Subject: Robotic mower for private gardens

Hello,

We sell garden machines through dealers and need a battery robotic lawn mower for family lawns of up to 1,000 m² inside a buried boundary wire. We plan on 20,000 a year.

The cut is 210 mm wide. The cutting height must run from 20 to 100 mm, and owners want to set it from the phone or at the mower, without tools. Along a wall, at least one side should leave no more than 50 mm uncut. Lawns have roots, molehills and slopes up to 40%, often wet. The mower must notice when it bumps into something and turn away.

It should mow for 45 minutes on a charge at its rated 110 W. It backs into our existing dock, which gives 21 V and 2.5 A through two spring contacts. These are 120 mm apart and 180 mm above the ground, in a head 140 mm wide that lies between 170 and 200 mm above the ground.

To fit the dock's shelter it may be at most 700 mm long, 550 mm wide and 300 mm high. One person carries it with one hand, so please stay under 12 kg. The grip must take an upward pull of 310 N.

It lives outdoors all season and gets hosed down: IP45. Children and pets are about, so it must pass EN 50636-2-107. Anyone must be able to stop it with one obvious control, and lifting it must stop it too. The blades must stand still within two seconds.

Owners should be able to change blades and battery with ordinary hand tools.

Regards,
Product management, garden division

**Design reasoning**

**What the lawn asks of the drive**

I size at the 12 kg limit. A 40% slope is 21.8°, so gravity pulls back with 118 × 0.37 = 44 N. I allow 13 N for rolling in grass. On 200 mm wheels that is 57 × 0.1 / 2 = 2.9 N m each. A geared brushless motor with 3.5 N m rated and 6 N m peak covers this. At 45 rpm it gives 0.47 m/s.

Grip is tighter than torque. If two thirds of the weight rests on the driven wheels, they need a friction ratio of about 57 / 73 = 0.8. So the wheels get lugs 20 mm deep, in two staggered rows of twelve.

**Where the disc goes**

Four driven wheels would grip better, but they need two more drives and scrub the turf when turning. I take two driven rear wheels that also steer, and one castor at the nose.

A disc on the centreline would end 105 mm out. The wheels alone reach 192 mm, so it would leave at least 87 mm uncut. I put the spindle 100 mm right of centre and 222 mm ahead of the axle. The blades then reach 205 mm, past the right wheel, and leave 40 mm under a body that reaches 245 mm. A narrow spine beside the blade motor carries the castor, the height motor and a small front board. Battery, drives and main board sit in a housing between the wheels.

**A deck that sets its height and still floats**

A deck fixed to the chassis would dig into molehills. A vertical slide can jam with clippings. Two equal links, 100 mm long on 8 mm pins, keep the deck level. They swing 23.6° each way about the 60 mm setting, which gives 20 to 100 mm.

A crank carries the upper link from below, so the lawn can push the deck up at any time. With an estimated 1.6 kg of deck, motor and disc, the crank needs 1.6 × 9.81 × 0.1 = 1.6 N m. The worm gearmotor gives 3.5 N m and holds without current.

The chassis stops the upper link at 26°. From 60 mm the deck can rise 44 mm, but from 100 mm only 100 × (sin 26° − 0.4) = 4 mm. I accept that, because a high deck meets few bumps.

**Blades, guards and heat**

Four loose blades on an 80 W direct-drive motor turn at 3,000 rpm, with the tips at 33 m/s. Each weighs about 3.2 g, and an outer one pulls with 0.0032 × 314² × 0.087 = 27 N on its M4 shoulder screw. A blade swings back when it hits a stone. Two blades sit further in and cut what the outer pair leaves.

Ahead of them the deck has a comb with gaps of 8.2 to 8.7 mm. Its long teeth are 30° ramps that lift the deck over low obstacles. At the 20 mm setting their tips stand 42 mm up. A bumper with its edge at 44 mm would pass over an obstacle between these heights and let it catch the tips, so the edge is 41 mm up. Play in the links' pins uses up this 1 mm. Each link can give 0.39 mm, the two are 40 mm apart, and the tips lie 212 mm ahead of the deck's pivots, so the deck's own weight can sink them by 212 × 2 × 0.39 / 40 = 4 mm. At 38 mm they can still catch an obstacle that the bumper passes over. The edge must come down by more than another 3 mm to meet it first; how far the tips really sink is to be tested. Three 4 mm stainless rods guard the outer side underneath.

The motor is sealed in a finned aluminium bell, which has about 0.03 m² of surface. With 15 W of loss and 10 W/m²K it runs 50 K above the air. A thermistor guards the winding.

**A shell that feels a bump**

Bumper switches feel only where they sit. Instead the whole shell stands on four rubber mounts and moves 5 mm in any level direction. A magnet in its nose moves over Hall sensors on the front board, which also reads the boundary wire. Two more magnets and sensors tell when the tail is lifted.

At full speed the mower carries ½ × 12 × 0.47² = 1.3 J. Stopping in 5 mm would take 265 N on average, so a hard bump ends on the stops: the mounts' cups, and ribs at the tail.

**One part to stop it and carry it**

A separate grip could be lifted with the blades running. Here the red stop button is the grip, with 31 mm for the fingers under it. It hinges ahead of its whole crown, and a spring centres it. Pressing or lifting swings it 8° and moves two magnets off two Hall switches. One channel goes to the controller. The other clears a latch that cuts all drives and shorts the blade and wheel windings.

Pins in slots end the swing and carry the load. With 310 N on the button, 70 mm behind the hinge, the pins 59 mm away take 366 N together. The handle under it has four screws into the cover and two long ones from below through the chassis. If a pull on the handle's sill tips it about the rear cover screws, 20.5 mm ahead of the long pair, each long screw carries 310 × 41 / 20.5 / 2 = 310 N.

**Axles and castor**

Each 12 mm axle runs in two 6001 bearings, 13 mm between centres. Crossing the slope with all 44 N of side pull on one wheel loads them with 44 × 100 / 13 = 340 N. If that wheel also carries the 73 N of both, 21 mm outside the inner bearing, this adds 73 × 21 / 13 = 118 N. Each bearing takes about 2.4 kN static.

The castor's 8 mm stem turns in two 608 bearings. If an edge stops the castor while both drives pull their peak of 120 N, and 40 N of weight rests on it 20 mm behind the stem, the stem sees (120 × 68.5 + 40 × 20) / 50 = 180 MPa at the lower bearing. The stem's 304 yields at about 210 MPa annealed, and higher as drawn wire, so it takes that. A full-speed strike may be worse; its force on stem and fork must be measured before release.

**Materials and processes at 20,000 a year**

This volume pays for moulds and press tools.

- Outside parts that face the sun (hood, console, lid, button) are ASA. Skirt and bumpers are PP, which survives knocks.
- Chassis, deck, handle, hatch and drive wheels are PP-GF30. Links, crank, castor fork and blade disc are PA6-GF30.
- The bearing carriers are PBT-GF30, because their seats must not swell in the wet.
- Bracket, strap, blades and contacts are stamped, pins are headed, and shafts are turned.

Mouldings get draft, except at some seats and small holes. Where mould halves slide shut on each other, as at the wheel arches, the bumper's ends and the deck's wall, the faces lean 3.2°.

**Power, leads and water**

Ten 18650 cells of 3.4 Ah give 18 V × 6.8 Ah = 122 Wh. The pack is keyed and plugs in from below.

Chassis and cover close on a foam gasket, squeezed from 2.5 to 1.6 mm, with 14 screws. Leads leave through slit grommets, and a membrane vent lets the housing breathe. The blade motor's lead hangs in a slack loop, tied inside each grommet. The cover's sensors have looped leads, so the cover can be held 80 mm up while they are plugged in.

**Assembly and service**

After the main switch and the battery's socket, the drives go into the chassis, then the height motor, links and the finished cutter. Castor, boards and cover follow, then console, handle and button, and then the wheels. The assembled shell drops on next and is held by four screws from below, one of them reached through a notch in the comb. The battery closes the job: strap, gasket, hatch.

Blades come off from below with a hexagon key. Both long edges are ground and there are two holes, so a blade can be turned round. The battery needs six screws.

**Check against the brief**

- Size: 620 × 490 × 262 mm of the 700 × 550 × 300 mm allowed, met. Mass: 10.5 kg against 12 kg, met so far, but without the wheel brakes that are still missing (see below); the two must stay under 1.5 kg together.
- Cut: 210 mm, met. Height: 20 to 100 mm by motor, set on the touchscreen or by radio from the phone, met, with only 4 mm of float at the top.
- Edge strip: 40 mm, and 45 mm with the shell pushed over, against 50 mm, met.
- Slope: torque met; grip on wet grass to be tested; standing still when stopped missed.
- Run time: 18 × 6.8 / 110 = 1.11 h, or 0.89 h with a fifth of the capacity lost, met on a full charge. A pack of 91 Wh would run 0.82 h when new and fall below 45 minutes after 9% loss. The blocking diode keeps the dock's 21 V from quite filling the pack. With 15% of the charge missing, the aged pack still runs 0.89 × 0.85 = 0.76 h; how much is missing is to be tested. At 122 Wh the pack ships as class 9 goods.
- 1,000 m²: one charge of a new pack covers 0.47 × 0.21 × 4,000 s = 395 m² without overlap, and recharging takes at least 6.8 / 2.5 = 2.7 hours. To be tested with real overlap.
- Dock: the contacts are 120 mm apart, and their flat faces run from 174 to 187 mm above the ground, round the dock's 180 mm, so spacing and height are met. The notch clears the head by 7.6 mm each side; with 3.6 mm, a shell pushed over by its 5 mm of play would catch on the head. This leaves 7.6 − 5 = 2.6 mm for the steering's error, so docking is to be tested. If the error is larger, the notch must grow by the rest.
- Bumps, and stopping by press or lift: sensors are there for each; the forces that trip them are to be tested.
- Grip, 310 N: pin loads are low; screw pull-out to be tested. With two thirds of the weight on the rear wheels, the mass centre lies about 230 mm ahead of the grip. The mower therefore hangs nose down, and carrying it that way is to be tested too. Since its open underside, with sharp blades, can then swing against the carrier's legs, a label on the lid, just ahead of the grip, and the manual tell people to carry it with the underside turned away from the body.
- Blade stop in two seconds, IP45 and EN 50636-2-107: to be tested. The foot probe is the hard one, since the offset blades run close to the right side. The screwdriver's notch in the comb, 10 to 12 mm wide, needs the finger probe.
- Blade and battery change with hand tools: met.
- Outdoors all season: not shown. Skirt, bumpers, handle and wheels need UV-stabilised grades of PP, which are still to be chosen and weathered.

Other weak spots: the bumper's edge is 41 mm up, so at high settings it bends the grass just before the cut. Whether the grass rises again in time must be tried at 100 mm, with the lowered edge; if not, the bumper needs deeper gaps, and across the whole cut, since those in its nose end 51 mm right of centre. There is no mechanical brake; shorted windings and gear friction slow the mower on a slope, but may let it creep. A stopped mower must stay put, and this need is missed: each drive needs a spring-applied brake that holds on a 40% slope at any heading. Still to be worked out are the brake's torque, the current that keeps it open and what this takes from the run time, and whether two fit in the 56 mm between the motors, beside the leads and a post of the main board.

The model below has neither such brakes nor the lower bumper edge, and can't be released without them.

design.py (build123d, millimetres) builds the pieces and their assembly, and ends with product, the parts list, where each made piece names the folder of its shop programs. Its other words: bodies: what moves as one, the first standing still; joins: how the copies of a body hold; joints: a tree, each at 0 in the pose drawn; after: joints that move first; holds_by: the pair that keeps a setting, or hand, or load; stops: copies that meet at the end of a range; loops: pins that close a linkage; rolls: how it runs on the floor; springs: their two ends; cables: drawn only; order: each copy with the way it comes from, and how far; show: about six seconds of the product at work; along: threaded on before the wire is fixed; window: a spring in windows of both bodies; flexes: a piece that bends as the hinge; in_place: wound, tied or threaded where it sits; yearly: how many are made in a year; spec: the ratings, loads, sizes and flows of such a product; turn: leaves its place by turning; drives: what moves each axis; tools: tool points with their payload. Part 1 of 4:

FILE: design.py
"""Robotic lawn mower: two driven rear wheels, one castor, a floating deck with one blade disc, and a floating shell.

x runs to the tail, y to the mower's right, z up; the origin lies on the lawn under the middle of the drive axle.
"""
import math
from functools import cache

from build123d import *
from build123d.topology.shape_core import SkipClean


# ---------------------------------------------------------------- shell
WALL = 3.0
SHELL_WALL = 3.5
SEAM_GAP = 0.5
COVE, THIN_COVE, RIB_COVE = 1.5, 1.2, 0.8  # radii of inside corners: between full walls, between thin ones, and at the roots of ribs
# Control ribs of the hood, from the nose round the right side to the tail; each runs from under the seam to the console.
HOOD_RIBS = [
    [(-463, 0, 60), (-459, 0, 98), (-449, 0, 129), (-444, 0, 160), (-426, 0, 182), (-406, 0, 193), (-401, 0, 198), (-395, 0, 203), (-325, 0, 227), (-233, 0, 251), (-130, 0, 248)],
    [(-456, 52, 60), (-453, 52, 97), (-446, 51, 130), (-439, 50, 159), (-421, 47, 181), (-402, 44, 193), (-398, 43, 199), (-392, 43, 204), (-323, 32, 227), (-231, 19, 252), (-129, 4, 248)],
    [(-444, 106, 60), (-438, 104, 95), (-431, 102, 126), (-425, 100, 154), (-411, 96, 176), (-395, 91, 190), (-391, 90, 196), (-386, 88, 202), (-318, 67, 227), (-228, 39, 251), (-128, 8, 248)],
    [(-426, 157, 60), (-418, 153, 99), (-408, 148, 133), (-398, 144, 164), (-381, 135, 186), (-362, 126, 199), (-357, 124, 205), (-352, 122, 209), (-292, 92, 230), (-214, 54, 252), (-126, 12, 248)],
    [(-396, 199, 60), (-393, 197, 107), (-383, 191, 148), (-363, 177, 179), (-339, 160, 196), (-318, 145, 208), (-313, 142, 212), (-307, 139, 215), (-259, 106, 235), (-195, 63, 253), (-123, 15, 248)],
    [(-348, 227, 60), (-343, 223, 107), (-333, 214, 147), (-315, 197, 177), (-295, 177, 196), (-277, 161, 210), (-271, 155, 214), (-265, 150, 218), (-227, 116, 238), (-176, 69, 253), (-119, 18, 248)],
    [(-289, 232, 60), (-285, 227, 99), (-280, 221, 133), (-271, 210, 162), (-259, 195, 183), (-247, 182, 199), (-243, 176, 204), (-238, 171, 210), (-207, 133, 236), (-162, 80, 253), (-112, 20, 248)],
    [(-232, 234, 60), (-230, 230, 99), (-227, 227, 133), (-221, 217, 162), (-212, 201, 184), (-203, 188, 201), (-200, 182, 208), (-196, 176, 213), (-173, 138, 238), (-139, 83, 253), (-102, 21, 248)],
    [(-176, 237, 60), (-174, 232, 105), (-172, 228, 145), (-166, 212, 177), (-159, 193, 202), (-152, 176, 223), (-149, 170, 229), (-146, 161, 231), (-131, 125, 245), (-112, 76, 253), (-90, 22, 248)],
    [(-123, 236, 60), (-122, 231, 114), (-120, 224, 161), (-116, 205, 200), (-111, 179, 230), (-104, 150, 245), (-102, 141, 248), (-100, 132, 246), (-93, 102, 250), (-84, 64, 251), (-75, 22, 248)],
    [(-72, 230, 60), (-72, 226, 122), (-71, 218, 176), (-71, 203, 225), (-68, 164, 249), (-65, 126, 254), (-64, 117, 257), (-63, 108, 251), (-61, 85, 249), (-59, 55, 249), (-57, 22, 248)],
    [(-22, 222, 60), (-22, 217, 128), (-23, 212, 187), (-25, 204, 245), (-28, 152, 261), (-31, 111, 257), (-32, 102, 259), (-32, 93, 253), (-34, 74, 251), (-36, 49, 247), (-38, 22, 248)],
    [(26, 214, 60), (25, 210, 130), (24, 205, 192), (23, 196, 254), (9, 141, 264), (-1, 100, 259), (-3, 90, 261), (-5, 83, 254), (-9, 66, 249), (-14, 45, 244), (-20, 21, 248)],
    [(72, 204, 60), (71, 199, 128), (68, 191, 188), (63, 176, 243), (43, 130, 261), (26, 92, 259), (22, 84, 259), (19, 77, 252), (13, 62, 247), (4, 42, 242), (-5, 20, 248)],
    [(113, 187, 60), (109, 180, 122), (106, 174, 177), (97, 157, 226), (74, 123, 249), (54, 91, 258), (49, 83, 257), (44, 76, 251), (34, 61, 245), (21, 41, 240), (7, 18, 248)],
    [(146, 163, 60), (140, 157, 113), (136, 151, 160), (128, 141, 202), (105, 117, 226), (88, 96, 242), (82, 89, 246), (75, 82, 245), (59, 64, 244), (38, 41, 239), (16, 15, 248)],
    [(163, 122, 60), (159, 119, 103), (153, 115, 140), (147, 111, 174), (134, 101, 201), (120, 89, 217), (114, 84, 222), (107, 79, 225), (85, 61, 234), (54, 37, 237), (22, 11, 248)],
    [(158, 64, 60), (157, 63, 98), (157, 62, 131), (149, 61, 162), (140, 57, 188), (129, 51, 204), (124, 48, 209), (117, 45, 214), (94, 35, 226), (62, 21, 236), (26, 6, 248)],
    [(162, 0, 60), (158, 0, 96), (158, 0, 128), (149, 0, 157), (141, 0, 183), (131, 0, 199), (126, 0, 205), (119, 0, 211), (97, 0, 225), (65, 0, 237), (28, 0, 248)],
]
# Control ribs of skirt and tail bumper: lip, ledge, crease, chamfer, and a point past the seam.
SKIRT_RIBS = [
    [(-464, 0, 74), (-458, 0, 79), (-457.8, 0, 81), (-457.6, 0, 83), (-456, 0, 101)],
    [(-460, 55, 75), (-454, 54, 80), (-453.8, 54, 82), (-453.6, 54, 84), (-452, 54, 102)],
    [(-451, 108, 75), (-443, 105, 81), (-442.6, 105, 83), (-442.2, 105, 85), (-438, 104, 105)],
    [(-434, 150, 76), (-426, 145, 82), (-425.4, 145, 84), (-424.8, 145, 86), (-415, 143, 120)],
    [(-413, 180, 77), (-406, 173, 83), (-405.7, 172.8, 85), (-405.4, 172.6, 87), (-398, 170, 133)],
    [(-398, 194, 78), (-393, 187, 84), (-392.8, 186.8, 85.5), (-392.8, 186.4, 87), (-388, 181, 139)],
    [(-388, 201, 78), (-384, 196, 84), (-383.8, 195.6, 91), (-386, 189, 97), (-381, 187, 140)],
    [(-369, 211, 80), (-367, 206, 85), (-367, 205, 112), (-371, 198, 119), (-368, 198, 142)],
    [(-333, 224, 82), (-332, 219, 86), (-332, 218, 127), (-334, 212, 133), (-333, 210, 145)],
    [(-288, 233, 84), (-288, 228, 88), (-288, 225, 133), (-288, 219, 139), (-288, 213, 147)],
    [(-235, 239, 87), (-235, 234, 91), (-235, 229, 139), (-235, 224, 144), (-235, 215, 152)],
    [(-182, 243, 90), (-182, 238, 94), (-182, 232, 145), (-182, 226, 150), (-182, 216, 158)],
    [(-140, 245, 92), (-140, 240, 96), (-138, 233, 150), (-140, 227, 155), (-144, 216, 164)],
    [(-112, 245, 94), (-112, 240, 98), (-107, 233, 151), (-113, 227, 157), (-124, 216, 166)],
    [(-96, 243, 95), (-96, 238, 99), (-96, 231, 168), (-102, 224, 174), (-112, 211, 183)],
    [(-70, 239, 96), (-70, 234, 100), (-71, 226, 199), (-76, 216, 206), (-84, 199, 215)],
    [(-34, 233, 98), (-34, 228, 102), (-34, 220, 217), (-37, 208, 230), (-41, 187, 243)],
    [(8, 226, 100), (8, 221, 104), (8, 214, 222), (9, 201, 236), (10, 178, 251)],
    [(50, 219, 103), (50, 214, 107), (50, 208, 213), (53, 193, 227), (56, 163, 246)],
    [(86, 213, 105), (86, 208, 109), (88, 203, 189), (92, 185, 205), (94, 146, 228)],
    [(113, 208, 106), (112, 203, 110), (114, 198, 156), (119, 177, 176), (117, 135, 211)],
    [(133, 198, 108), (130, 194, 112), (129, 192, 122), (134, 165, 156), (129, 122, 200)],
    [(157, 178, 112), (152, 173, 116), (149, 168, 125), (144, 145, 158), (136, 110, 196)],
    [(156, 136, 115), (153, 134, 119), (152, 131, 127), (147, 117, 159), (139, 90, 194)],
    [(156.5, 70, 116), (152, 69, 120), (151, 68, 128), (147, 62, 159), (140, 50, 194)],
    [(157, 0, 116), (152, 0, 120), (151, 0, 128), (147, 0, 159), (140, 0, 194)],
]
# The bumper's lower edge, under the first fifteen ribs of the skirt.
BUMPER_FOOT = [(-458, 0), (-451, 56), (-435, 101), (-423, 144), (-406, 174), (-392, 187), (-382, 194), (-365, 203), (-331, 215), (-288, 224), (-235, 229), (-182, 233), (-140, 235), (-112, 236), (-96, 236)]
BUMPER_Z = 41  # 1 lower than the comb's tips at the lowest cut, but play in the links can sink these by 4
# Side view of the seam under the hood, in runs between its corners.
SEAM = [[(-500, 98), (-433, 98)], [(-433, 98), (-410, 117), (-388, 130), (-364, 134)], [(-364, 134), (-290, 140), (-200, 151), (-126, 160)],
        [(-126, 160), (-119, 162), (-114, 168)], [(-114, 168), (-88, 200), (-43, 234), (13, 246), (70, 233), (115, 204), (127, 193)], [(127, 193), (136, 186), (150, 184), (200, 184)]]
LIP_LINE = ((-500, 69), (-100, 91))  # where skirt and bumper meet
BUMPER_TOP = ((-500, 68.7), (-103.6, 90.5))
ARCH_R = 104
ARCH_Z = 99
SHUT_OFF = 3.2  # lean of the arches' legs, the bumper's ends, slots, snap legs and the deck's wall, where a mould's halves shut on each other
TAIL_SEAM = ((40, 168), (130, 211))
TAIL_FOOT_Z = 63
TAIL_MIDDLE = (184, 99)  # half width and height of the rise in the tail's lower edge
TAIL_STEP = (102, 1.2)  # height and depth of the step under the tail's lip
DOCK_NOTCH = (82, 164)  # half width and floor of the notch for the dock's head
NOSE_PANEL = [(-480, 149), (-430, 152), (-383, 158), (-378, 156), (-364, 130), (-364, 80), (-480, 80)]
HORN_PANEL = [(120, 200), (150, 193), (150, 170), (117, 170)]  # the raised tips beside the stop button
PANEL_RISE = 1.0
CHIN = (-458, 250, 110)  # foremost point, radius in the plan, height of its crease
NOSE_TEETH = (9, 12, 6, 7)  # gaps: count, pitch, width, depth
TEETH_ARC = (-461.5, 380, 68)  # the teeth's faces: foremost point, radius in the plan, top
# The hood's opening for console and stop button: x, y, corner radius.
OPENING = [(-164, 30, 150), (-145, 93, 24), (-58, 97, 30), (6, 61, 40), (38, 56, 20), (66, 76, 25), (120, 78, 40), (190, 92, 1)]
OPENING_RIM = [(-200, 238), (-60, 238), (40, 232), (80, 226), (120, 198), (140, 170), (200, 170)]
BUMPER_POSTS = [(-347, 191, 129), (-123, 206, 154)]  # x, y, top; one screw through bumper, skirt and hood
NOSE_POST = (-435, 66, 76)
SKIRT_CUPS = [(-50, 181, 216), (45, 157, 226)]  # x, y, underside of the screw cups
SKIRT_LAND = [(54, 130), (55, 166.6, 2), (82, 156.4, 100), (103, 147, 60), (124, 134), (124, 130)]  # behind them the wall's top edge is cut back to a blunt land
TAIL_CUP = (114, 127, 187)  # under the hood
TAIL_LAND = [(114, 141), (130, 127, 20), (136.5, 114), (133, 108), (114, 108)]  # round that cup the wall's top edge is cut back to a blunt land
TAIL_SIDE_CUP = (88, 178, 172)  # under the skirt
TAIL_PAD_X = 138  # ribs that land on the chassis at the end of the shell's float
MOUNTS = [(-360, 76), (118, 96)]  # rubber posts that carry the shell
MOUNT_Z = 141
MOUNT_H = 30
MOUNT_D = 15  # also across the flats of the foot
MOUNT_PLATE = 2
SHELL_FLOAT = 5
BUMP_MAGNET = (-320, 0, 190)  # over the front board's sensors
LIFT_MAGNET = (80, 100, 190)  # beside each rear post; lifting the tail raises it 2 mm, and its sensor feels 22 mT instead of 39
LARGE_MAGNET, SMALL_MAGNET = (15, 5), (8, 3)  # diameter, height
GLUE_GAP = 0.15
GLAND = 0.775  # depth of an O-ring's groove, as a share of its cord
GLAND_DRAFT = 3
PILOT = 3.3  # for 4.2 tapping screws
CLEAR = 4.6
BOSS_D = 8.4
INSERT_HOLE = 5.0
SMALL_PILOT, SMALL_CLEAR, SMALL_BOSS = 2.3, 3.2, 6.2  # for 2.9 tapping screws

# ---------------------------------------------------------------- chassis, all of it
FLOOR_Z = 56
SPLIT_Z = 176
BAY_FRONT, BAY_REAR, BAY_HALF = -46, 94, 116  # the rear housing, at its rim
SPINE_HALF, SPINE_NOSE = 40, -398
SPINE_FLOOR = [(-420, 130), (-137, 130), (-121, 120), (-20, 120)]
RIM = [(SPINE_NOSE, SPINE_HALF, 30), (BAY_FRONT, SPINE_HALF, 0), (BAY_FRONT, BAY_HALF, 8), (BAY_REAR, BAY_HALF, 12)]
FLANGE = 12
WING = [(-410, 40, 60), (-345, 164, 90), (-250, 176, 300), (-120, 176, 20), (-102, 127, 10), (-44, 127, 0)]  # the grass shield round the spine
WING_EDGE = [(-420, 146), (-215, 146), (-182, 162), (-30, 162)]  # side view of its lower edge
WING_RIBS = {-324: 151, -268: 151, -200: 155, -140: 163}  # x: lower edge
HOUSING_RIBS = (0, 26, 64)  # on its rear wall
DECK_WINDOW = (-264, -91.9, 53, 144)  # its rear edge stops the upper link
RIM_SCREWS = [(-380, 45), (-300, 46.5), (-215, 46.5), (-125, 46.5), (-52.5, 82), (-41, 122), (41, 122.5)]
TIE_SCREW = (100.5, 51)  # from below, through chassis and cover into the handle
GASKET_T, GASKET_GAP = 2.5, 1.6  # closed-cell foam, free and fitted
COVER_WALL = 2.5
COVER_Z = 186
COVER_RIBS = ((40, 71), 26, 175)  # x of the cross ribs, y of the two long ones, lower edge
TOWER = (-128, 31, 30, 235.5)  # front, rear, half width, top
BATTERY_X, BATTERY = 57, (45, 100, 70)
BATTERY_KEY = 7  # one corner of pack and pocket is cut off, so that the pack goes in one way only
PAD_W, PAD_T, PAD_GAP = 18, 3, 2  # the foam over the battery, free and fitted
BATTERY_LEAD, BATTERY_SOCKET_D, BATTERY_PIN_D = (73, -28), 12, 2.5
SOCKET_FLAT = 4.8  # from the socket's axis
STRAP_Y, STRAP_HALF, STRAP_W, STRAP_T = 61, 67, 14, 1.0
HATCH = (27, 87, 88)  # front, rear, half length
HATCH_DEPTH = 12
HATCH_SCREWS = [(38, 80), (76, 80)]
BOARD_Z = 144
BOARD = (-38, 61, 88)  # front, rear, half width
BOARD_NOTCH = (-8, 17)  # end and half width of the way for the motor leads
BOARD_TOWERS = [(-32, 80), (-32, -80), (13, 0)]
BOARD_BOSSES = [(54, 44), (54, -44)]
BOARD_T = 1.6
FRONT_BOARD = (-348, -258, 31, 163)  # front, rear, half width, underside
FRONT_BOARD_SCREWS = [(-342, 25), (-264, 25)]
SWITCH_AT, SWITCH_D = (-21, 0), 20
PANEL_SEAL, PANEL_GAP = 1.0, 0.8  # under the flanges of switch and vent, free and fitted
VENT_AT = (10, -75)
BLADE_GROMMET = (-22, 80)
CHARGE_GROMMET = (58, 84)
DISPLAY_GROMMET = (-22, 0)
GROMMET_HOLE, BLADE_GROMMET_HOLE = 11, 20  # each passes the plug or terminal of its lead
CABLE_TIE_DROP, CABLE_TIE_W = 7, 2.5  # a tie on the blade motor's lead, inside each grommet, takes a pull on it
AERIAL, AERIAL_AT = (50, 15, 0.5), (10, -98)  # its sizes, and its middle under the cover
AERIAL_SOCKET = (21, -59)
# Sockets on the main board; their mouths are SOCKET_H above it.
SOCKETS = {"battery": (53, -28), "switch": (-1, 0), "left drive": (-12, -34), "right drive": (-12, 34), "blade": (-14, 66), "height": (-32, -28), "front": (-32, 32),
           "display": (26, 0), "stop right": (56, 10), "stop left": (56, -10), "lift right": (56, 25), "lift left": (45, -45), "charge right": (54, 62), "charge left": (54, -62)}
FRONT_SOCKET = (-264, 0)
SOCKET_H = 9
POWER_PITCH = 3.96  # JST VH

# ---------------------------------------------------------------- drive
AXLE_Z = 100
PAD_Y = 126  # the face that carrier and gearmotor share
CARRIER_SCREWS = 28  # half pitch of the four screws
CARRIER_HALF = 35
CARRIER_T = 4
MOTOR_PCD = 46
AXLE_D = 12
# Along the axle, from the pad's face
COLLAR = (3, 18, 18)  # from, to, diameter
DRIVE_BEARINGS = (18, 31)
AXLE_SEAT = (28.06, 27.91)  # mouth and floor of the drafted seat of a 6001 bearing
SEAL_AT, SEAL_D = 41.5, 30
DRIVE_PIN_AT = 52
SHAFT_PIN_AT = 7
AXLE_SLOT = (3.05, 9.5)  # width and floor of the slot in the collar, which takes the pin of the gearmotor's shaft
HUB_END = 64
AXLE_END = 67.5
WHEEL_Y = 147  # inner face
WHEEL_R = 100
WHEEL_W = 45
WHEEL_MID = 22
WHEEL_WEB = 36
DRUM_R = 79.5
LUGS = 12
LUG_TURN = 8.5
OUTER_LUG = [(76, 17, 0), (95, 12.5, 1.5)]
INNER_LUG = [(76, 7, 0), (95, 11.5, 1.5)]
STUD = (99.8, 6)  # top and half width of the stud on each lug
CAP_R = 74
# Between the centre disc's spokes: the lowered field, and the mouth and floor of the recess in it.
CAP_FIELD = [(41, 0, 22), (36.5, 16, 4), (40, 25, 4), (56, 53, 0), (95, 0, 0)]
CAP_RECESS = [(45, 0, 26), (40.5, 15.5, 3), (43.5, 23.5, 3), (54, 42, 2), (82.5, 0, 67)]
CAP_FLOOR = [(52.5, 0, 34), (48.5, 15, 3), (49.5, 21, 3), (55.5, 36.5, 1.5), (76, 0, 63)]
CAP_STEP = 0.6
CATCH_Z, CATCH_W = 27, 10.6
BARB_Z = CATCH_Z - 1.2

CASTOR_X = -372
TRAIL = 20
CASTOR_R = 45
CASTOR_HALF_W = 23
STEM_BEARINGS = (110, 145)
STEM_TUBE_D = 27.4
TUBE_FOOT = (48, 2.5)  # diameter and height of the cone that spreads the tube's load into the floor
CASTOR_SEAT = 21.94  # grips a 608 bearing
CROWN_Z, FORK_TOP = 93, 96.5
FORK_GUSSETS = {-50: 30, 0: 28, 50: 30}  # angle from the trail: reach; they brace the stem's boss
GUSSET_T = 2.6
PIN_D = 8
PIN_SPAN = 55  # over the castor's fork and over the chassis' fins
PIVOT_SPAN = PIN_SPAN + 0.4
PIN_HEAD = (13, 2)
CLIP = (7, 14, 0.9)  # groove, outside and thickness of a DIN 6799 clip

# ---------------------------------------------------------------- deck and links
CUT_R = 105
CUT_Z, CUT_RANGE = 60, (20, 100)
SPINDLE = (-222, 100)
PIVOT_X = -68
PIVOT_Z = (113, 153)
LINK_L = 100
LINK_Y = 80.5
LINK_W, LINK_R, EYE_W = 46, 7.5, 8
DECK_SPAN = LINK_W + 0.3
FIN_T = 4
DECK_R, DECK_RIM = 112.5, -4
MOUTH_Z = 8
# The comb ahead of the blades: its teeth are too close for a finger, and those clear of the castor are ramps that lift the deck over what passes under the bumper.
COMB_PITCH, COMB_TOOTH, COMB_SLOTS = 11, 2.8, range(-7, 6)
RAMP = (158, 22, -22, 66)  # radius and height of its tip, y of its first and last tooth
PLATFORM_Z = 31
BELL_SCREW_R = 44
BELL_TOP, BELL_FLANGE = 100, 82
BELL_FINS = 18
HEAT_PAD = (34, 53, 1.5, 1.1)  # between the motor's end and the bell: bore, outside, free and fitted thickness
MOTOR_SEAL = (55, 1.5)  # O-ring under the blade motor, outside its screws
BLADE_MOTOR_D, BLADE_MOTOR_L, BLADE_MOTOR_PCD = 60, 56, 48
HUB_PCD = 25
HUB_Z = 10
HUB_SET_Z = 21.5
HUB_TOP = 27  # on the shoulder of the motor's shaft
HUB_WASHER = (4.3, 12, 1.6)  # DIN 7349 M4
DISC_BORE = 13  # passes over that washer and centres on the hub's pilot
DISC_R = 90
DISC_Z = 1.6
BLADE_L, BLADE_W, BLADE_T, BLADE_EYE = 35, 18, 0.8, 7.4
OUTER_PIVOT, INNER_PIVOT = round(CUT_R - BLADE_L + BLADE_EYE), 54
BLADE_PIVOTS = [(OUTER_PIVOT, 0), (INNER_PIVOT, 90), (OUTER_PIVOT, 180), (INNER_PIVOT, 270)]  # radius, angle
ROD_D, ROD_Z, ROD_TOP, ROD_BEND = 4, -8, 20, 6
ROD_BOSS_TOP, ROD_SEAT = 16.5, 12
RODS = [(88, 76), (77.5, 87), (63, 98)]  # half length, and distance from the spindle
HEIGHT_FACE_Y = -2  # mounting face of the height motor
HEIGHT_HOLES = [(x, z) for x in (-35, 13) for z in (-15, 15)]
BRACKET_T = 2
HEIGHT_PILOT = 13  # the gearbox's boss, which the bracket locates
BRACKET_CLEAR = 5.4  # lets the drive line up with its shaft before the feet are screwed down
BRACKET_SCREWS = [(-100, 15), (-56, 15)]
COUPLING = (1.5, 25.5, 16)  # from, to, diameter
COUPLING_SCREW = 7.5
COUPLING_PLAY = (8.8, 3.2)  # bore and pin hole at the height shaft, which may lie 0.4 off the motor's axis
HEIGHT_SHAFT = (13.5, 111)
COUPLING_STEP = HEIGHT_SHAFT[0] - 0.5
HEIGHT_PINS = (20, LINK_Y)
CRANK_W, CRANK_HUB, CRANK_WEB = 24, 16, 3
SEAL_PAD_Y = SPINE_HALF + 1.4
V_RING = (15.2, 4.5)  # outside and fitted width of a V-8A

# ---------------------------------------------------------------- console
CONSOLE_Z = 238
CONSOLE = [(-153, 32, 120), (-137, 80, 8), (-58, 82, 12), (4, 45, 25), (35, 41, 5)]
LID = [(-128, 36, 300), (-125, 80.5, 1.5), (-58, 82, 12), (4, 45, 25), (35, 41, 5)]
HINGE_CAP = [(-153, 32, 120), (-137, 80, 8), (-127.5, 80, 1), (-130.5, 36, 300)]
CROWN = (-50, 258.5, 2200)  # apex and radius of the lid's crown
LID_Z = 243
LID_PIVOT = (-120, 249.5)
LID_LUG_Y = 74.5
LID_PIN_D, LID_PIN_L, LID_PIN_RUN = 3, 12, 3.3  # its ridges pass the hole that runs on it
EAR_Y, EAR_T, EAR_REACH, EAR_DROP = 70, 3.2, 15, 9.5  # the ears that stop the open lid, from its pivot
LID_CATCH_X, LID_CATCH_GAP = 23, 1.5  # two magnets keep the lid shut
CARRY_SIGN, SIGN_T = (8, 30, -30, 30), 0.2  # label on the lid, just ahead of the grip: front, rear, left, right; thickness
DISPLAY_X, DISPLAY = -74, (67, 105, 6)  # 4.3 inch module
CONSOLE_SCREWS = [(-28, 19), (20, 19)]
STOP = [(38, 42, 20), (60, 70, 22), (127, 70, 24)]  # at its foot
STOP_FOOT = 210
STOP_EDGE = [(20, CONSOLE_Z), (49, CONSOLE_Z), (53, 229), (95, 215), (122, 213), (140, 213)]
STOP_CROWN = (60, 251.5, 200)
STOP_WINDOW = (77, 104, 45, 60)  # the sunk field on its right shoulder
# The button is the handle's grip too: it stops the mower when it is pressed, and when the mower is lifted by it.
STOP_PIVOT = (42, 232.5)  # ahead of the whole crown
STOP_LIMIT = (96, 208)  # pins in slots of the handle's cheeks end its swing and carry the mower
STOP_TRAVEL = 8  # each way
STOP_PIN_D, STOP_PIN_L = 4, 10
STOP_NOSE = 37
FORK_HALF, FORK_T = 3.2, 2.4  # the ribs each side of a cheek
STOP_RIBS = [(70, 230), (96, 235)]  # x and lower edge
STOP_MAGNET = (55, 18, COVER_Z + 2.9)  # swings 6 mm off its sensor, which then feels 17 mT or less instead of 55
SENSOR_D, SENSOR_L = 6.9, 16
SPRING_D, SPRING_WIRE, SPRING_COILS = 9, 0.7, 5
SPRING_L, SPRING_FREE = 16, 22
SPRING_AT = (45, 194.5)  # its front end; it lies in a pocket of the cover and between two prongs of the button
PRONG_T = 3
CHEEK_Y = 43
SILL = (108, 134, 168, 182)  # front, rear, bottom, top; it leaves 31 for the fingers under the button
HANDLE_SCREWS = [(48, 51), (80, 51)]
CONTACT_SCREW = (121, 60)
CONTACT_W, CONTACT_T = 14, 0.6


# ================================================================ features
SkipClean.clean = False  # faces of the sculpted skins stay as they are cut


def both(points):
    """Places on the right side, each followed by its twin on the left."""
    return [(p[0], side * p[1], *p[2:]) for p in points for side in (1, -1)]


def whole(half):
    """A closed outline from its right half, which runs from nose to tail."""
    return [*half, *((p[0], -p[1], *p[2:]) for p in reversed(half) if p[1])]


def oblong(x0, x1, y0, y1, r):
    return [(x0, y0, r), (x0, y1, r), (x1, y1, r), (x1, y0, r)]


def contour(corners, z=0.0, grow=0.0):
    """A closed wire through corners (x, y, radius) at height z, grown outward."""
    spots = [Vector(c[0], c[1], z) for c in corners]
    hand = math.copysign(1, sum(a.cross(b).Z for a, b in zip(spots, spots[1:] + spots[:1])))
    arcs = []
    for k, spot in enumerate(spots):
        come, go = (spot - spots[k - 1]).normalized(), (spots[(k + 1) % len(spots)] - spot).normalized()
        turn = math.atan2(come.cross(go).Z, come.dot(go))
        if abs(turn) < 1e-9:
            continue
        inward = (go - come).normalized()
        convex = math.copysign(1, turn * hand)
        tip = spot - inward * (convex * grow / math.cos(turn / 2))
        if len(corners[k]) < 3 or not corners[k][2]:
            arcs.append((tip,))
            continue
        r = max(corners[k][2] + convex * grow, 0.3)
        leg = r * abs(math.tan(turn / 2))
        arcs.append((tip - come * leg, tip + inward * (r / math.cos(turn / 2) - r), tip + go * leg))
    edges = []
    for before, arc in zip(arcs[-1:] + arcs, arcs):
        edges.append(Edge.make_line(before[-1], arc[0]))
        if len(arc) > 1:
            edges.append(Edge.make_three_point_arc(*arc))
    return Wire(edges)


def stack(corners, *levels):
    """An outline carried through levels (z, grow): drafted walls and chamfers."""
    return Solid.make_loft([contour(corners, z, grow) for z, grow in levels], ruled=True)


def drafted(corners, z0, z1, grow=0.0, draft=1.0):
    """An outline extruded from z0 to z1, where it is smaller by the draft."""
    return stack(corners, (z0, grow), (z1, grow - abs(z1 - z0) * math.tan(math.radians(draft))))


def turned(profile, at=(0, 0, 0), axis=(0, 0, 1)):
    """A profile of corners (diameter, height, radius) revolved about the axis."""
    face = Face(Plane.XZ * contour([(d / 2, *rest) for d, *rest in profile]))
    return Plane(origin=at, z_dir=axis).location * Solid.revolve(face, 360, Axis.Z)


def peg(at, d, length, draft=0.5, axis=(0, 0, 1)):
    """A boss or a core pin: d across at its start, and smaller by the draft at its end."""
    return turned([(0, 0), (d, 0), (d - 2 * abs(length) * math.tan(math.radians(draft)), length), (0, length)], at, axis)


def bore(at, d, depth, seat=0.0, axis=(0, 0, 1)):
    """A cored hole with a lead-in: straight over its seat, drafted beyond."""
    way = math.copysign(1, depth)
    seat = max(seat, 0.3)
    end = d - 2 * (abs(depth) - seat) * math.tan(math.radians(0.55))
    straight = [(d, way * seat)] if 0.3 < seat < abs(depth) else []
    return turned([(0, -way * 0.2), (d + 1, -way * 0.2), (d, way * 0.3), *straight, (end, depth), (0, depth)], at, axis)


def boss(at, length, hole=PILOT, d=BOSS_D, seat=0.0):
    """A boss from its free end toward its root, cored right through."""
    return peg(at, d, length, -0.55) - bore(at, hole, length + math.copysign(1, length), seat)


def magnet_stem(at, length, magnet=SMALL_MAGNET):
    """A hollow stem from its free end up to its root, with a shouldered seat for a magnet."""
    d, high = magnet
    return peg(at, d + 3.6, length, -0.55) - bore(at, d + GLUE_GAP, high, high) - peg(at, d - 0.8, length + 1)


def through(at, d, length, axis=(0, 0, 1)):
    return turned([(0, 0), (d, 0), (d, length), (0, length)], at, axis)


def around(r, count, first=0.0):
    """Places spaced evenly on a circle."""
    return [(r * math.cos(a), r * math.sin(a)) for a in (math.radians(first + 360 * k / count) for k in range(count))]


def rib(a, b, z0, z1, thick=2.0, draft=0.5):
    """A rib from a to b in plan, that thick at z0."""
    side = Vector(b[1] - a[1], a[0] - b[0]).normalized() * thick / 2
    return drafted([tuple(Vector(*p[:2]) + side * k)[:2] for p, k in ((a, 1), (b, 1), (b, -1), (a, -1))], z0, z1, draft=draft)


def across(corners, y0=-300.0, y1=300.0):
    """A side view (x, z, radius) extruded from y0 to y1."""
    return Solid.extrude(Face(Plane.XZ * contour(corners, -y0)), (0, y1 - y0, 0))


def along(corners, x0, x1):
    """A front view (y, z, radius) extruded from x0 to x1."""
    return Solid.extrude(Face(Plane.YZ * contour(corners, x0)), (x1 - x0, 0, 0))


def under(line, floor=-50.0):
    """All that lies under a line of the side view."""
    return across([*line, (line[-1][0], floor), (line[0][0], floor)])


def inside_corners(part, longer=0.0, core=False):
    """The edges at which two faces of a piece meet in a sharp hollow; of a core, those that form such a hollow."""
    sides = {}
    for face in part.faces():
        for edge in (edge for edge in face.edges() if edge.length > longer):
            sides.setdefault(edge, []).append((face.normal_at(edge @ 0.5), edge % 0.5))
    return ShapeList(edge for edge, ((a, way), *others) in sides.items() for b, _ in others if a.get_angle(b) > 30 and (a.cross(b).dot(way) > 0) == core)


def level(edges, z):
    """Those of the edges that lie at height z."""
    return [edge for edge in edges if all(abs((edge @ t).Z - z) < 0.01 for t in (0, 0.5, 1))]


def blunt(core, z, r):
    """A core whose edges at height z are rounded, so that it leaves a radius in the piece."""
    return core.fillet(r, level(core.edges(), z))


def blend(points, t, closed=False):
    """The point at t on the cubic B-spline that these points control."""
    count = len(points)
    k = int(t) if closed else min(int(t), count - 2)
    row = [points[-1], *points, *points[:2]] if closed else [2 * points[0] - points[1], *points, 2 * points[-1] - points[-2]]
    u = t - k
    weights = ((1 - u) ** 3, 3 * u ** 3 - 6 * u * u + 4, -3 * u ** 3 + 3 * u * u + 3 * u + 1, u ** 3)
    return sum((p * (w / 6) for p, w in zip(row[k:k + 4], weights)), Vector())


def hoop(half, steps):
    """Points round the mower, starting at the tail, from the control points of the right side."""
    points = [Vector(p) for p in whole(half)]
    return [blend(points, (len(half) - 1 + k / steps) % len(points), True) for k in range(steps * len(points))]


def moved_in(hoops, wall):
    """Hoops, from the lowest up, moved into the body by the wall; the first and the last stay level."""
    moved = []
    for j, row in enumerate(hoops):
        points = []
        for i, spot in enumerate(row):
            ahead = row[(i + 1) % len(row)] - row[i - 1]
            normals = [ahead.cross(hoops[k + 1][i] - hoops[k][i]).normalized() for k in (j - 1, j) if 0 <= k < len(hoops) - 1]
            mitre = (normals[0] + normals[-1]) / (1 + normals[0].dot(normals[-1]))
            points.append(spot + (Vector(mitre.X, mitre.Y, 0) if len(normals) == 1 else mitre) * wall)
        moved.append(points)
    return moved


def creased(halves, wall):
    """A solid with ruled faces between hoops, each of which is a crease."""
    hoops = moved_in([hoop(half, 1) for half in halves], wall)
    return Solid.make_loft([Wire([Edge.make_spline(row, periodic=True, parameters=list(range(len(row) + 1)))]) for row in hoops], ruled=True)


def flowing(ribs, wall):
    """A solid under one smooth surface, which the ribs control."""
    ribs = [[Vector(p) for p in row] for row in ribs]
    hoops = moved_in([hoop([tuple(blend(row, k / 3)) for row in ribs], 2) for k in range(3 * len(ribs[0]) - 2)], wall)
    hoops[-1] = [p - Vector(0, 0, wall) for p in hoops[-1]]
    dome = Face.make_surface_from_array_of_points([row + row[:1] for row in hoops], tol=0.1, min_deg=3, max_deg=3)
    lids = [Face(Wire([edge])) for edge in dome.edges() if edge.is_closed]
    return Solid(Shell([dome, *lids]))


# ================================================================ shell
@cache
def hood_body(wall):
    return flowing(HOOD_RIBS, wall)


@cache
def skirt_body(wall):
    foot = [(x + (x + 150) / 150, y * 1.008, 30) for (x, y, z), *_ in SKIRT_RIBS]
    crown = [(x - (x + 150) / 60, y * 0.98, 280) for *_, (x, y, z) in SKIRT_RIBS]
    return creased([foot, *zip(*SKIRT_RIBS), crown], wall)


@cache
def bumper_body(wall):
    lip = [row[0] for row in SKIRT_RIBS]
    foot = [(*p, BUMPER_Z) for p in BUMPER_FOOT] + [(x - 4, y * 0.96, BUMPER_Z) for x, y, z in lip[len(BUMPER_FOOT):]]
    band = [(x - (x + 150) / 900, y * 0.998, z - 8.5) for x, y, z in lip]
    waist = [(x - (x + 150) / 170, y * 0.992, z - 11) for x, y, z in lip]
    sole = [(x - (x + 150) / 100, y * 0.985, 30) for x, y, z in foot]
    crown = [(x + (x + 150) / 300, y * 1.004, 125) for x, y, z in lip]
    return creased([sole, foot, waist, band, crown], wall)


@cache
def below_seam(lift=0.0):
    spots = [[Vector(x, -300, z + lift) for x, z in run] for run in SEAM]
    edges = [Edge.make_spline(run) if len(run) > 2 else Edge.make_line(*run) for run in spots]
    frame = [spots[-1][-1], Vector(SEAM[-1][-1][0], -300, -50), Vector(SEAM[0][0][0], -300, -50), spots[0][0]]
    return Solid.extrude(Face(Wire(edges + [Edge.make_line(a, b) for a, b in zip(frame, frame[1:])])), (0, 600, 0))


def opening(grow):
    return drafted(whole(OPENING), 160, 275, grow - 1.4, -1)


def chin(wall):
    x, r, z = CHIN
    d, low = 2 * (r - wall), SEAM[0][0][1] - 2
    return turned([(0, low), (d, low), (d - 0.8, z - wall / 4), (d - 22, z + 14 - wall / 4), (0, z + 14 - wall / 4)], (x + r, 0, 0)) & across([(-480, 80), (-480, 140), (-418, 140), (-418, 80)])


def hood_outside():
    """The hood's skin with its chin, and the raised panels on nose and tail."""
    return hood_body(0) + [hood_body(-PANEL_RISE) & across(panel) for panel in (NOSE_PANEL, HORN_PANEL)] + chin(0)


def post_boss():
    """Takes the insert for a rubber post; its four gussets carry a bump from any side into the hood."""
    gusset = across([(3.6, 8), (5.5, 8), (24, 40), (24, 60), (3.6, 60)], -2, 2) & rib((0, 0), (30, 0), 61, 7, 2.4)
    return boss((0, 0, 0), 60, INSERT_HOLE, 10.4, 8.5) + [Rot(0, 0, 90 * k) * gusset for k in range(4)]


def hood_room():
    """All that lies under the hood."""
    with BuildPart() as room:
        add(hood_body(SHELL_WALL))
        add(chin(SHELL_WALL + PANEL_RISE))
        add(opening(2.4) - under(OPENING_RIM), mode=Mode.SUBTRACT)  # the rim that hangs round the opening
        add(below_seam())
        add([boss((x, y, z + WALL), 45) for x, y, z in both([*BUMPER_POSTS, *SKIRT_CUPS, TAIL_CUP])], mode=Mode.SUBTRACT)
        add([Pos(x, y, MOUNT_Z + MOUNT_H) * post_boss() for x, y in both(MOUNTS)], mode=Mode.SUBTRACT)
        add([magnet_stem(BUMP_MAGNET, 42, LARGE_MAGNET), *(magnet_stem(foot, 58) for foot in both([LIFT_MAGNET]))], mode=Mode.SUBTRACT)
    return room.part


def make_hood():
    with BuildPart() as hood:
        add(hood_outside())
        add(hood_room(), mode=Mode.SUBTRACT)
        add(opening(0), mode=Mode.SUBTRACT)
    return hood.part


def cup(x, y, z):
    """A cup that takes a boss of the hood, and its web to the wall."""
    return peg((x, y, z), 15.4, 30, -1) + rib((x, y), (x, y * 1.25), z + 28, z + 0.5, 2.6)


def cup_well(x, y, z):
    return turned([(0, -0.5), (CLEAR, -0.5), (CLEAR, WALL), (10.6, WALL), (12.2, 45), (0, 45)], (x, y, z))


def tail_bosses():
    """They hang from the skirt into the tail bumper's side cups."""
    return [boss((x, y, z + WALL), 45) for x, y, z in both([TAIL_SIDE_CUP])]


def skirt_below():
    """What lies under the skirt: bumper, wheel arches and tail bumper."""
    with BuildPart() as below:
        add(under([*LIP_LINE, (0, LIP_LINE[1][1])]))
        add(wheel_arch())
        add(under([*TAIL_SEAM, (220, TAIL_SEAM[1][1])]))
        add(tail_bosses(), mode=Mode.SUBTRACT)
    return below.part


def wheel_arch():
    top, lean = ARCH_Z + ARCH_R, math.radians(SHUT_OFF)
    leg = lambda z: ARCH_R / math.cos(lean) + (ARCH_Z - z) * math.tan(lean)
    return across([(-leg(-50), -50), (-leg(top), top, ARCH_R - 1), (leg(top), top, ARCH_R - 1), (leg(TAIL_FOOT_Z), TAIL_FOOT_Z, 6), (ARCH_R + 20, TAIL_FOOT_Z), (ARCH_R + 20, -50)])


def skirt_inside():
    with BuildPart() as room:
        add(skirt_body(SHELL_WALL))
        add([drafted([(x, side * y, *r) for x, y, *r in SKIRT_LAND], 190, 245) for side in (1, -1)])
        add([cup(*spot) for spot in both([*BUMPER_POSTS, *SKIRT_CUPS])] + tail_bosses(), mode=Mode.SUBTRACT)
        for x, y, z in both([NOSE_POST]):
            add(peg((x, y, z), BOSS_D, 30, -0.5) + rib((x, y), (x - 30, y), z + 28, z + 0.5, 2.6), mode=Mode.SUBTRACT)
    return room.part


def skirt_wells():
    return [cup_well(*spot) for spot in both([*BUMPER_POSTS, *SKIRT_CUPS])] + [peg((x, y, z - 0.5), PILOT - 0.2, 30, -0.55) for x, y, z in both([NOSE_POST])]


def make_skirt():
    with BuildPart() as skirt:
        add(skirt_body(0))
        add(skirt_inside(), mode=Mode.SUBTRACT)
        add(below_seam(-SEAM_GAP), mode=Mode.INTERSECT)
        add(skirt_below(), mode=Mode.SUBTRACT)
        add(skirt_wells(), mode=Mode.SUBTRACT)
    return skirt.part


def tail_top():
    """What lies under the tail bumper's upper edge."""
    half, floor = DOCK_NOTCH
    with BuildPart() as top:
        add(under([(x, z - SEAM_GAP) for x, z in (*TAIL_SEAM, (220, TAIL_SEAM[1][1]))], 0))
        add(below_seam(-SEAM_GAP), mode=Mode.INTERSECT)
        add(along([(-half - 12, 230), (-half + 6, floor, 8), (half - 6, floor, 8), (half + 12, 230)], 0, 250), mode=Mode.SUBTRACT)
    return top.part


def tail_below():
    half, rise = TAIL_MIDDLE
    edge = [(-300, TAIL_FOOT_Z), (-half - 3, TAIL_FOOT_Z, 4), (-half, rise - 7, 4), (-half + 16, rise, 8)]
    return wheel_arch() + along([*edge, *((-y, *rest) for y, *rest in reversed(edge)), (300, -50), (-300, -50)], 0, 250)


def tail_inside():
    with BuildPart() as room:
        add(skirt_body(SHELL_WALL))
        add([drafted([(x, side * y, *r) for x, y, *r in TAIL_LAND], TAIL_CUP[2] - 12, TAIL_CUP[2] + 25) for side in (1, -1)])
        add([cup(*spot) for spot in both([TAIL_CUP, TAIL_SIDE_CUP])], mode=Mode.SUBTRACT)
        for x, y, z in both([TAIL_CUP]):  # deep webs to the rear wall
            add(across([(x + 5.5, z + 28), (x + 6, z + 0.5), (x + 30, z - 36), (x + 40, z - 36), (x + 40, z + 28)], y - 2, y + 2) & rib((x, y), (x + 45, y), z + 29, z - 37, 2.8), mode=Mode.SUBTRACT)
        for x, y in both(MOUNTS[1:]):
            add([rib((TAIL_PAD_X, y + step), (160, y + step), SPLIT_Z + 12, MOUNT_Z - 3, 2.6) for step in (-4, 4)], mode=Mode.SUBTRACT)
    return room.part


def tail_wells():
    return [cup_well(*spot) for spot in both([TAIL_CUP, TAIL_SIDE_CUP])]


def tail_step(side):
    """What lies outside a leg of the tail bumper, under its lip."""
    top, depth = TAIL_STEP
    y0, y1 = sorted((side * (TAIL_MIDDLE[0] - 10), side * 260))
    return across([(90, 20), (90, top), (200, top), (200, 20)], y0, y1) - skirt_body(depth)


def make_tail_bumper():
    with BuildPart() as tail:
        add(skirt_body(0))
        add(tail_inside(), mode=Mode.SUBTRACT)
        add(tail_top(), mode=Mode.INTERSECT)
        add(tail_below(), mode=Mode.SUBTRACT)
        add(tail_wells(), mode=Mode.SUBTRACT)
        add([tail_step(1), tail_step(-1)], mode=Mode.SUBTRACT)
    return tail.part


def bumper_zone():
    """Side view of the bumper, from its lower edge to the skirt's lip and the wheel arch."""
    (nose, _), (end, top) = BUMPER_TOP
    return across([*BUMPER_TOP, (end + (top - BUMPER_Z) * math.tan(math.radians(SHUT_OFF)), BUMPER_Z), (nose, BUMPER_Z)])


def bumper_posts():
    """Hollow posts with their webs to the wall, and the flanges that turn in ahead of the wheels."""
    solids = []
    for x, y, z in both([*BUMPER_POSTS, NOSE_POST]):
        solids.append(peg((x, y, z), 14.6, BUMPER_Z - z, -1))
        ends = [(x - 30, y)] if z == NOSE_POST[2] else [(x - 14, y * 1.2), (x + 8, y * 1.2)]
        solids += [rib((x, y), end, BUMPER_Z, 69, 2.4) & bumper_body(WALL / 2) for end in ends]
    for x, y in both([(-ARCH_R - 2, 246)]):
        solids.append(rib((x, y), (x + 4, y * 0.83), BUMPER_Z, LIP_LINE[1][1] - 2, WALL) & bumper_body(WALL / 2))
    return solids


def nose_teeth():
    """Upright ribs on the bumper's nose, one each side of every gap."""
    count, pitch, width, _ = NOSE_TEETH
    x, r, top = TEETH_ARC
    teeth = []
    for y in ((k - count / 2) * pitch for k in range(count + 1)):
        face, half = x + r - math.sqrt(r * r - y * y), (pitch - width) / 2 - 0.2
        teeth.append(drafted(oblong(face, face + 14, y - half, y + half, 1), top, BUMPER_Z, draft=0.6) - bumper_body(WALL / 2))
    return teeth


def bumper_cores():
    count, pitch, width, depth = NOSE_TEETH
    cores = [turned([(0, 0.5), (CLEAR, 0.5), (CLEAR, -WALL), (10.2, -WALL), (10.2 + (z - BUMPER_Z) / 28, BUMPER_Z - z - 1), (0, BUMPER_Z - z - 1)], (x, y, z)) for x, y, z in both([*BUMPER_POSTS, NOSE_POST])]
    middles = [(k - (count - 1) / 2) * pitch for k in range(count)]
    return cores + [drafted(oblong(-475, -444, y - width / 2, y + width / 2, 0), BUMPER_Z - 1, BUMPER_Z + depth, draft=6) for y in middles]


def make_bumper():
    with BuildPart() as bumper:
        add(bumper_body(0))
        add(bumper_body(SHELL_WALL), mode=Mode.SUBTRACT)
        add(bumper_zone(), mode=Mode.INTERSECT)
        add(bumper_posts())
        add(nose_teeth())
        add(bumper_cores(), mode=Mode.SUBTRACT)
    return bumper.part


# ================================================================ chassis
FIN_Y = [LINK_Y + side * (PIN_SPAN - FIN_T) / 2 for side in (-1, 1)]
BRACKET_Z = SPINE_FLOOR[-1][1] + WALL
RIM_TOP = SPLIT_Z + GASKET_GAP + WALL
POCKET_Z = FLOOR_Z + BATTERY[2] + PAD_GAP

def tub(wall):
    """Rear housing and spine, moved in by the wall; with a wall, both run on above the rim."""
    lean = math.tan(math.radians(1))
    grow = lambda z: (z - SPLIT_Z) * lean - wall
    top = SPLIT_Z + bool(wall)
    housing = stack(whole(RIM[2:]), (FLOOR_Z + wall, grow(FLOOR_Z) - 3 + wall / 2), (FLOOR_Z + 3 + wall / 2, grow(FLOOR_Z + 3)), (top, grow(top)))
    spine = stack(whole([RIM[0], (BAY_FRONT + 12, SPINE_HALF)]), (110, grow(110)), (top, grow(top)))
    return housing + (spine - under([(x + wall * 0.3, z + wall) for x, z in SPINE_FLOOR]))


def battery_outline():
    half_x, half_y = BATTERY[0] / 2, BATTERY[1] / 2
    return [(-half_x, -half_y, 3), (-half_x, half_y, 3), (half_x - BATTERY_KEY, half_y, 3), (half_x, half_y - BATTERY_KEY, 3), (half_x, -half_y, 3)]


def battery_pocket(wall):
    return Pos(BATTERY_X, 0, 0) * drafted(battery_outline(), POCKET_Z + wall, FLOOR_Z - 1 + wall, wall + 0.3, -1)


def socket_flat(z):
    """What is cut off the battery's socket and its hole, to clock them."""
    return Solid.make_box(5, 20, 20, Plane((SOCKET_FLAT, -10, z)))


def pin_bore(at, d, length, mouth):
    """A cored hole along y for a pin or shaft, with a lead-in that begins that far along it."""
    return turned([(0, 0), (d, 0), (d, mouth), (d + 3, mouth + 1.5), (d + 3, length), (0, length)], at, (0, 1, 0))


def wing():
    """A ribbed plate at the height of the rim, with a window for the deck's motor and links."""
    front, rear, left, right = DECK_WINDOW
    slot = LINK_W / 2 - EYE_W - 1
    window = [(front, left, 12), (front, right, 30), (rear - 26, right, 6), (rear, right - 36, 2), (rear, LINK_Y + slot, 1), (PIVOT_X + 9, LINK_Y + slot, 2), (PIVOT_X + 9, LINK_Y - slot, 2), (rear, LINK_Y - slot, 1), (rear, left, 1)]
    low = WING_EDGE[0][1] - 1
    with BuildPart() as plate:
        add(drafted(whole(WING), SPLIT_Z, low))
        add(blunt(drafted(whole([*WING[:-1], (-30, *WING[-1][1:])]), SPLIT_Z - WALL, low - 1, -WALL, -0.5), SPLIT_Z - WALL, COVE), mode=Mode.SUBTRACT)
        add([rib((x, -200), (x, 200 if x < front else 0), SPLIT_Z - 1, foot, 2.3) & drafted(whole(WING), SPLIT_Z, low, -1.5) for x, foot in WING_RIBS.items()])
        add(under(WING_EDGE), mode=Mode.SUBTRACT)
        add(drafted(window, SPLIT_Z + 1, SPLIT_Z - WALL - 1, 0, -0.5), mode=Mode.SUBTRACT)
    return plate.part


def castor_tube():
    """The tube's lower half, with its foot under the spine's floor."""
    floor, (wide, high) = SPINE_FLOOR[0][1], TUBE_FOOT
    foot = turned([(0, floor - high), (STEM_TUBE_D, floor - high), (wide, floor), (wide, floor + 1), (0, floor + 1)], (CASTOR_X, 0, 0))
    return peg((CASTOR_X, 0, STEM_BEARINGS[0]), STEM_TUBE_D, floor - STEM_BEARINGS[0], -0.75) + foot


def chassis_outside():
    with BuildPart() as outside:
        add(tub(0))
        add(drafted(whole(RIM), SPLIT_Z, SPLIT_Z - WALL, FLANGE))
        add([peg((0, side * PAD_Y, AXLE_Z), 68, -12.5, -1, (0, side, 0)) for side in (1, -1)])  # pads for the drive units
        add(castor_tube())
        fillet(inside_corners(outside.part, 10), COVE)
        add(wing())
        fillet(inside_corners(outside.part, 10).filter_by_position(Axis.X, min(WING_RIBS) - 5, max(WING_RIBS) + 5), RIB_COVE)
        add([peg((x, y, SPLIT_Z), MOUNT_D + 2 * SHELL_FLOAT + 5.8, MOUNT_Z - WALL - SPLIT_Z, 1) for x, y in both(MOUNTS)])  # cups for the rubber posts
        add([rib((x, y + step), (BAY_REAR - 2.5, y + step), SPLIT_Z, MOUNT_Z + 6, 2.6) for x, y in both(MOUNTS[1:]) for step in (-7, 7)])
        web = across([(BAY_REAR - 3, SPLIT_Z - 1), (BAY_REAR + 10, SPLIT_Z - 1), (BAY_REAR + 1, FLOOR_Z + 40), (BAY_REAR - 3, FLOOR_Z + 40)])
        add([web & rib((BAY_REAR - 2.5, y), (BAY_REAR + 12, y), SPLIT_Z, FLOOR_Z + 39, 2.8) for y in sorted({*HOUSING_RIBS, *(-y for y in HOUSING_RIBS)})])
        fillet([edge for edge in inside_corners(outside.part, 10) if not min(WING_RIBS) < edge.center().X < BAY_REAR - 5], RIB_COVE)
        for y in FIN_Y:  # fins for the links' pivots
            add(drafted(oblong(PIVOT_X - 11, BAY_FRONT + 2.4, y - FIN_T / 2, y + FIN_T / 2, 0), SPLIT_Z - 1, PIVOT_Z[0] - 11, 0.2, 0.5))
        fillet(inside_corners(outside.part, 10).filter_by_position(Axis.Y, FIN_Y[0] - FIN_T, FIN_Y[1]), RIB_COVE)  # the last fin's outer face runs into the housing's rounded corner
        add(drafted(oblong(PIVOT_X - 10, PIVOT_X + 10, SPINE_HALF - 2.6, SEAL_PAD_Y + 0.2, 0), SPLIT_Z - 1, PIVOT_Z[1] - 10, draft=0.5))  # the face that the V-ring's lip runs on
        add([peg((x, y, SPLIT_Z - 1), BOSS_D, -13) for x, y in both(RIM_SCREWS)])
        add([peg((x, y, BRACKET_Z - 1), BOSS_D, -13) for x, y in BRACKET_SCREWS])
        add([peg((x, side * PAD_Y, AXLE_Z + z), BOSS_D, -12.5, -1, (0, side, 0)) for side in (1, -1) for x, z in carrier_screws()])
    return outside.part


def carrier_screws():
    return [(a * CARRIER_SCREWS, b * CARRIER_SCREWS) for a in (1, -1) for b in (1, -1)]


def chassis_room():
    """What the core forms from above."""
    with BuildPart() as room:
        add(tub(WALL))
        add(battery_pocket(WALL), mode=Mode.SUBTRACT)
        add(peg((CASTOR_X, 0, STEM_BEARINGS[1] + 7), STEM_TUBE_D, SPINE_FLOOR[0][1] - STEM_BEARINGS[1] - 6, -0.75), mode=Mode.SUBTRACT)
        fillet(inside_corners(room.part, core=True).filter_by_position(Axis.Z, FLOOR_Z, SPINE_FLOOR[0][1] + WALL + 0.5), COVE)
        add([peg((x, y, FLOOR_Z + 13), BOSS_D, -12, -0.55) for x, y in both([*HATCH_SCREWS, (BATTERY_X, STRAP_Y)])], mode=Mode.SUBTRACT)
        add([turned([(0, 0), (SMALL_BOSS, 0), (6.5, -9), (9.6, -11), (13, FLOOR_Z + 1 - BOARD_Z), (0, FLOOR_Z + 1 - BOARD_Z)], (x, y, BOARD_Z)) for x, y in BOARD_TOWERS], mode=Mode.SUBTRACT)
        add([peg((x, y, BOARD_Z), SMALL_BOSS, POCKET_Z + 1 - BOARD_Z, -0.55) for x, y in BOARD_BOSSES], mode=Mode.SUBTRACT)
        add([peg((x, y, FRONT_BOARD[3]), SMALL_BOSS, -32, -0.55) for x, y in both(FRONT_BOARD_SCREWS)], mode=Mode.SUBTRACT)
        add(bore((CASTOR_X, 0, STEM_BEARINGS[1] + 7), CASTOR_SEAT, -7, 7))
        add([bore((x, y, BOARD_Z), SMALL_PILOT, -9) for x, y in BOARD_TOWERS + BOARD_BOSSES])
        add([bore((x, y, FRONT_BOARD[3]), SMALL_PILOT, -22) for x, y in both(FRONT_BOARD_SCREWS)])
        add([bore((x, y, BRACKET_Z), PILOT, -12) for x, y in BRACKET_SCREWS])
    return room.part


def foot_socket():
    """Twelve points that centre a post's hexagon foot and hold it against the screw's torque."""
    tip = (MOUNT_D + 0.3) / math.sqrt(3)
    root = (MOUNT_D + 0.3) / 2 / math.cos(math.radians(15))
    star = [spot for pair in zip(around(tip, 12), around(root, 12, 15)) for spot in pair]
    return stack(star, (0, 0), (MOUNT_PLATE + 1, 0.05)) + turned([(0, 1.2), (MOUNT_D + 0.4, 1.2), (MOUNT_D + 5, MOUNT_PLATE + 0.4), (0, MOUNT_PLATE + 0.4)])


def chassis_wells():
    """Holes in the rim and the cups of the rubber posts."""
    wide = MOUNT_D + 2 * SHELL_FLOAT
    well = [(0, -WALL - 0.2), (CLEAR, -WALL - 0.2), (CLEAR, MOUNT_PLATE), (wide - 1, MOUNT_PLATE), (wide + 0.2, 36), (0, 36)]
    cups = [Pos(x, y, MOUNT_Z) * (turned(well) + foot_socket()) for x, y in both(MOUNTS)]
    return cups + [bore((x, y, SPLIT_Z), PILOT, -11.5) for x, y in both(RIM_SCREWS)] + [through((x, y, SPLIT_Z - WALL - 0.2), CLEAR, WALL + 1) for x, y in both([TIE_SCREW])]


def chassis_cores():
    """What the cavity forms from below."""
    pocket = battery_pocket(0)
    seat = pocket & peg((*BATTERY_LEAD, POCKET_Z + 1), BATTERY_SOCKET_D + 6, -5)  # the roof stays flat under the socket's flange
    return [blunt(pocket, POCKET_Z, COVE) + seat, Pos(*BATTERY_LEAD, POCKET_Z) * (through((0, 0, -1), BATTERY_SOCKET_D, WALL + 1) - socket_flat(-2)), through((*SWITCH_AT, FLOOR_Z - 1), SWITCH_D, WALL + 1),
            *(bore((x, y, FLOOR_Z), PILOT, 11) for x, y in both([*HATCH_SCREWS, (BATTERY_X, STRAP_Y)])),
            *(peg((x, y, FLOOR_Z - 1), 8.6, BOARD_Z - FLOOR_Z - 12, 1.2) for x, y in BOARD_TOWERS),
            bore((CASTOR_X, 0, STEM_BEARINGS[0]), CASTOR_SEAT, 7, 7), peg((CASTOR_X, 0, STEM_BEARINGS[0]), 20.8, STEM_BEARINGS[1] - STEM_BEARINGS[0], 0.6)]


def drive_holes(side):
    pilot = turned([(0, 0), (59.8, 0), (59, -0.4), (58.4, -16), (0, -16)], (0, side * PAD_Y, AXLE_Z), (0, side, 0))  # with a lead-in for the carrier's spigot
    return [pilot, *(bore((x, side * PAD_Y, AXLE_Z + z), PILOT, -11, axis=(0, side, 0)) for x, z in carrier_screws())]


def pivot_holes(end=BAY_HALF):
    return [pin_bore((PIVOT_X, y, z), PIN_D + 0.15, end - y, LINK_Y + PIN_SPAN / 2 - 1 - y) for y, z in zip((FIN_Y[0] - 4, SPINE_HALF - 4.5), PIVOT_Z)]


def make_chassis():
    with BuildPart() as chassis:
        add(chassis_outside())
        add(chassis_room(), mode=Mode.SUBTRACT)
        add(chassis_wells(), mode=Mode.SUBTRACT)
        for core in chassis_cores():
            add(core, mode=Mode.SUBTRACT)
        add([*drive_holes(1), *drive_holes(-1), *pivot_holes()], mode=Mode.SUBTRACT)
    return chassis.part


def make_main_gasket():
    with BuildPart() as gasket:
        with BuildSketch():
            add(Face(contour(whole(RIM), grow=1.8)))
            add(Face(contour(whole(RIM), grow=-WALL)), mode=Mode.SUBTRACT)
        extrude(amount=GASKET_T, dir=(0, 0, 1))
    return gasket.part


def cover_dome(wall):
    """The low dome over the whole chassis, and the tower under the console."""
    front, rear, half, top = TOWER
    foot = SPLIT_Z - 1.5 - bool(wall)
    spigot = [(foot, -3.4 - wall)] if wall else [(foot, -3.5), (SPLIT_Z + GASKET_GAP, -3.45)]  # outside, it is widest at the flange
    with BuildPart() as dome:
        add(stack(whole(RIM), *spigot, (COVER_Z - 2 - wall / 2, -3.6 - wall), (COVER_Z - wall, -5.6 - wall / 2)))
        add(stack(oblong(front, rear, -half, half, 12), (COVER_Z - 4, -wall), (top - 2 - wall / 2, -1.4 - wall), (top - wall, -3.4 - wall / 2)))
        fillet(level(inside_corners(dome.part), COVER_Z - wall), THIN_COVE + wall)
    return dome.part
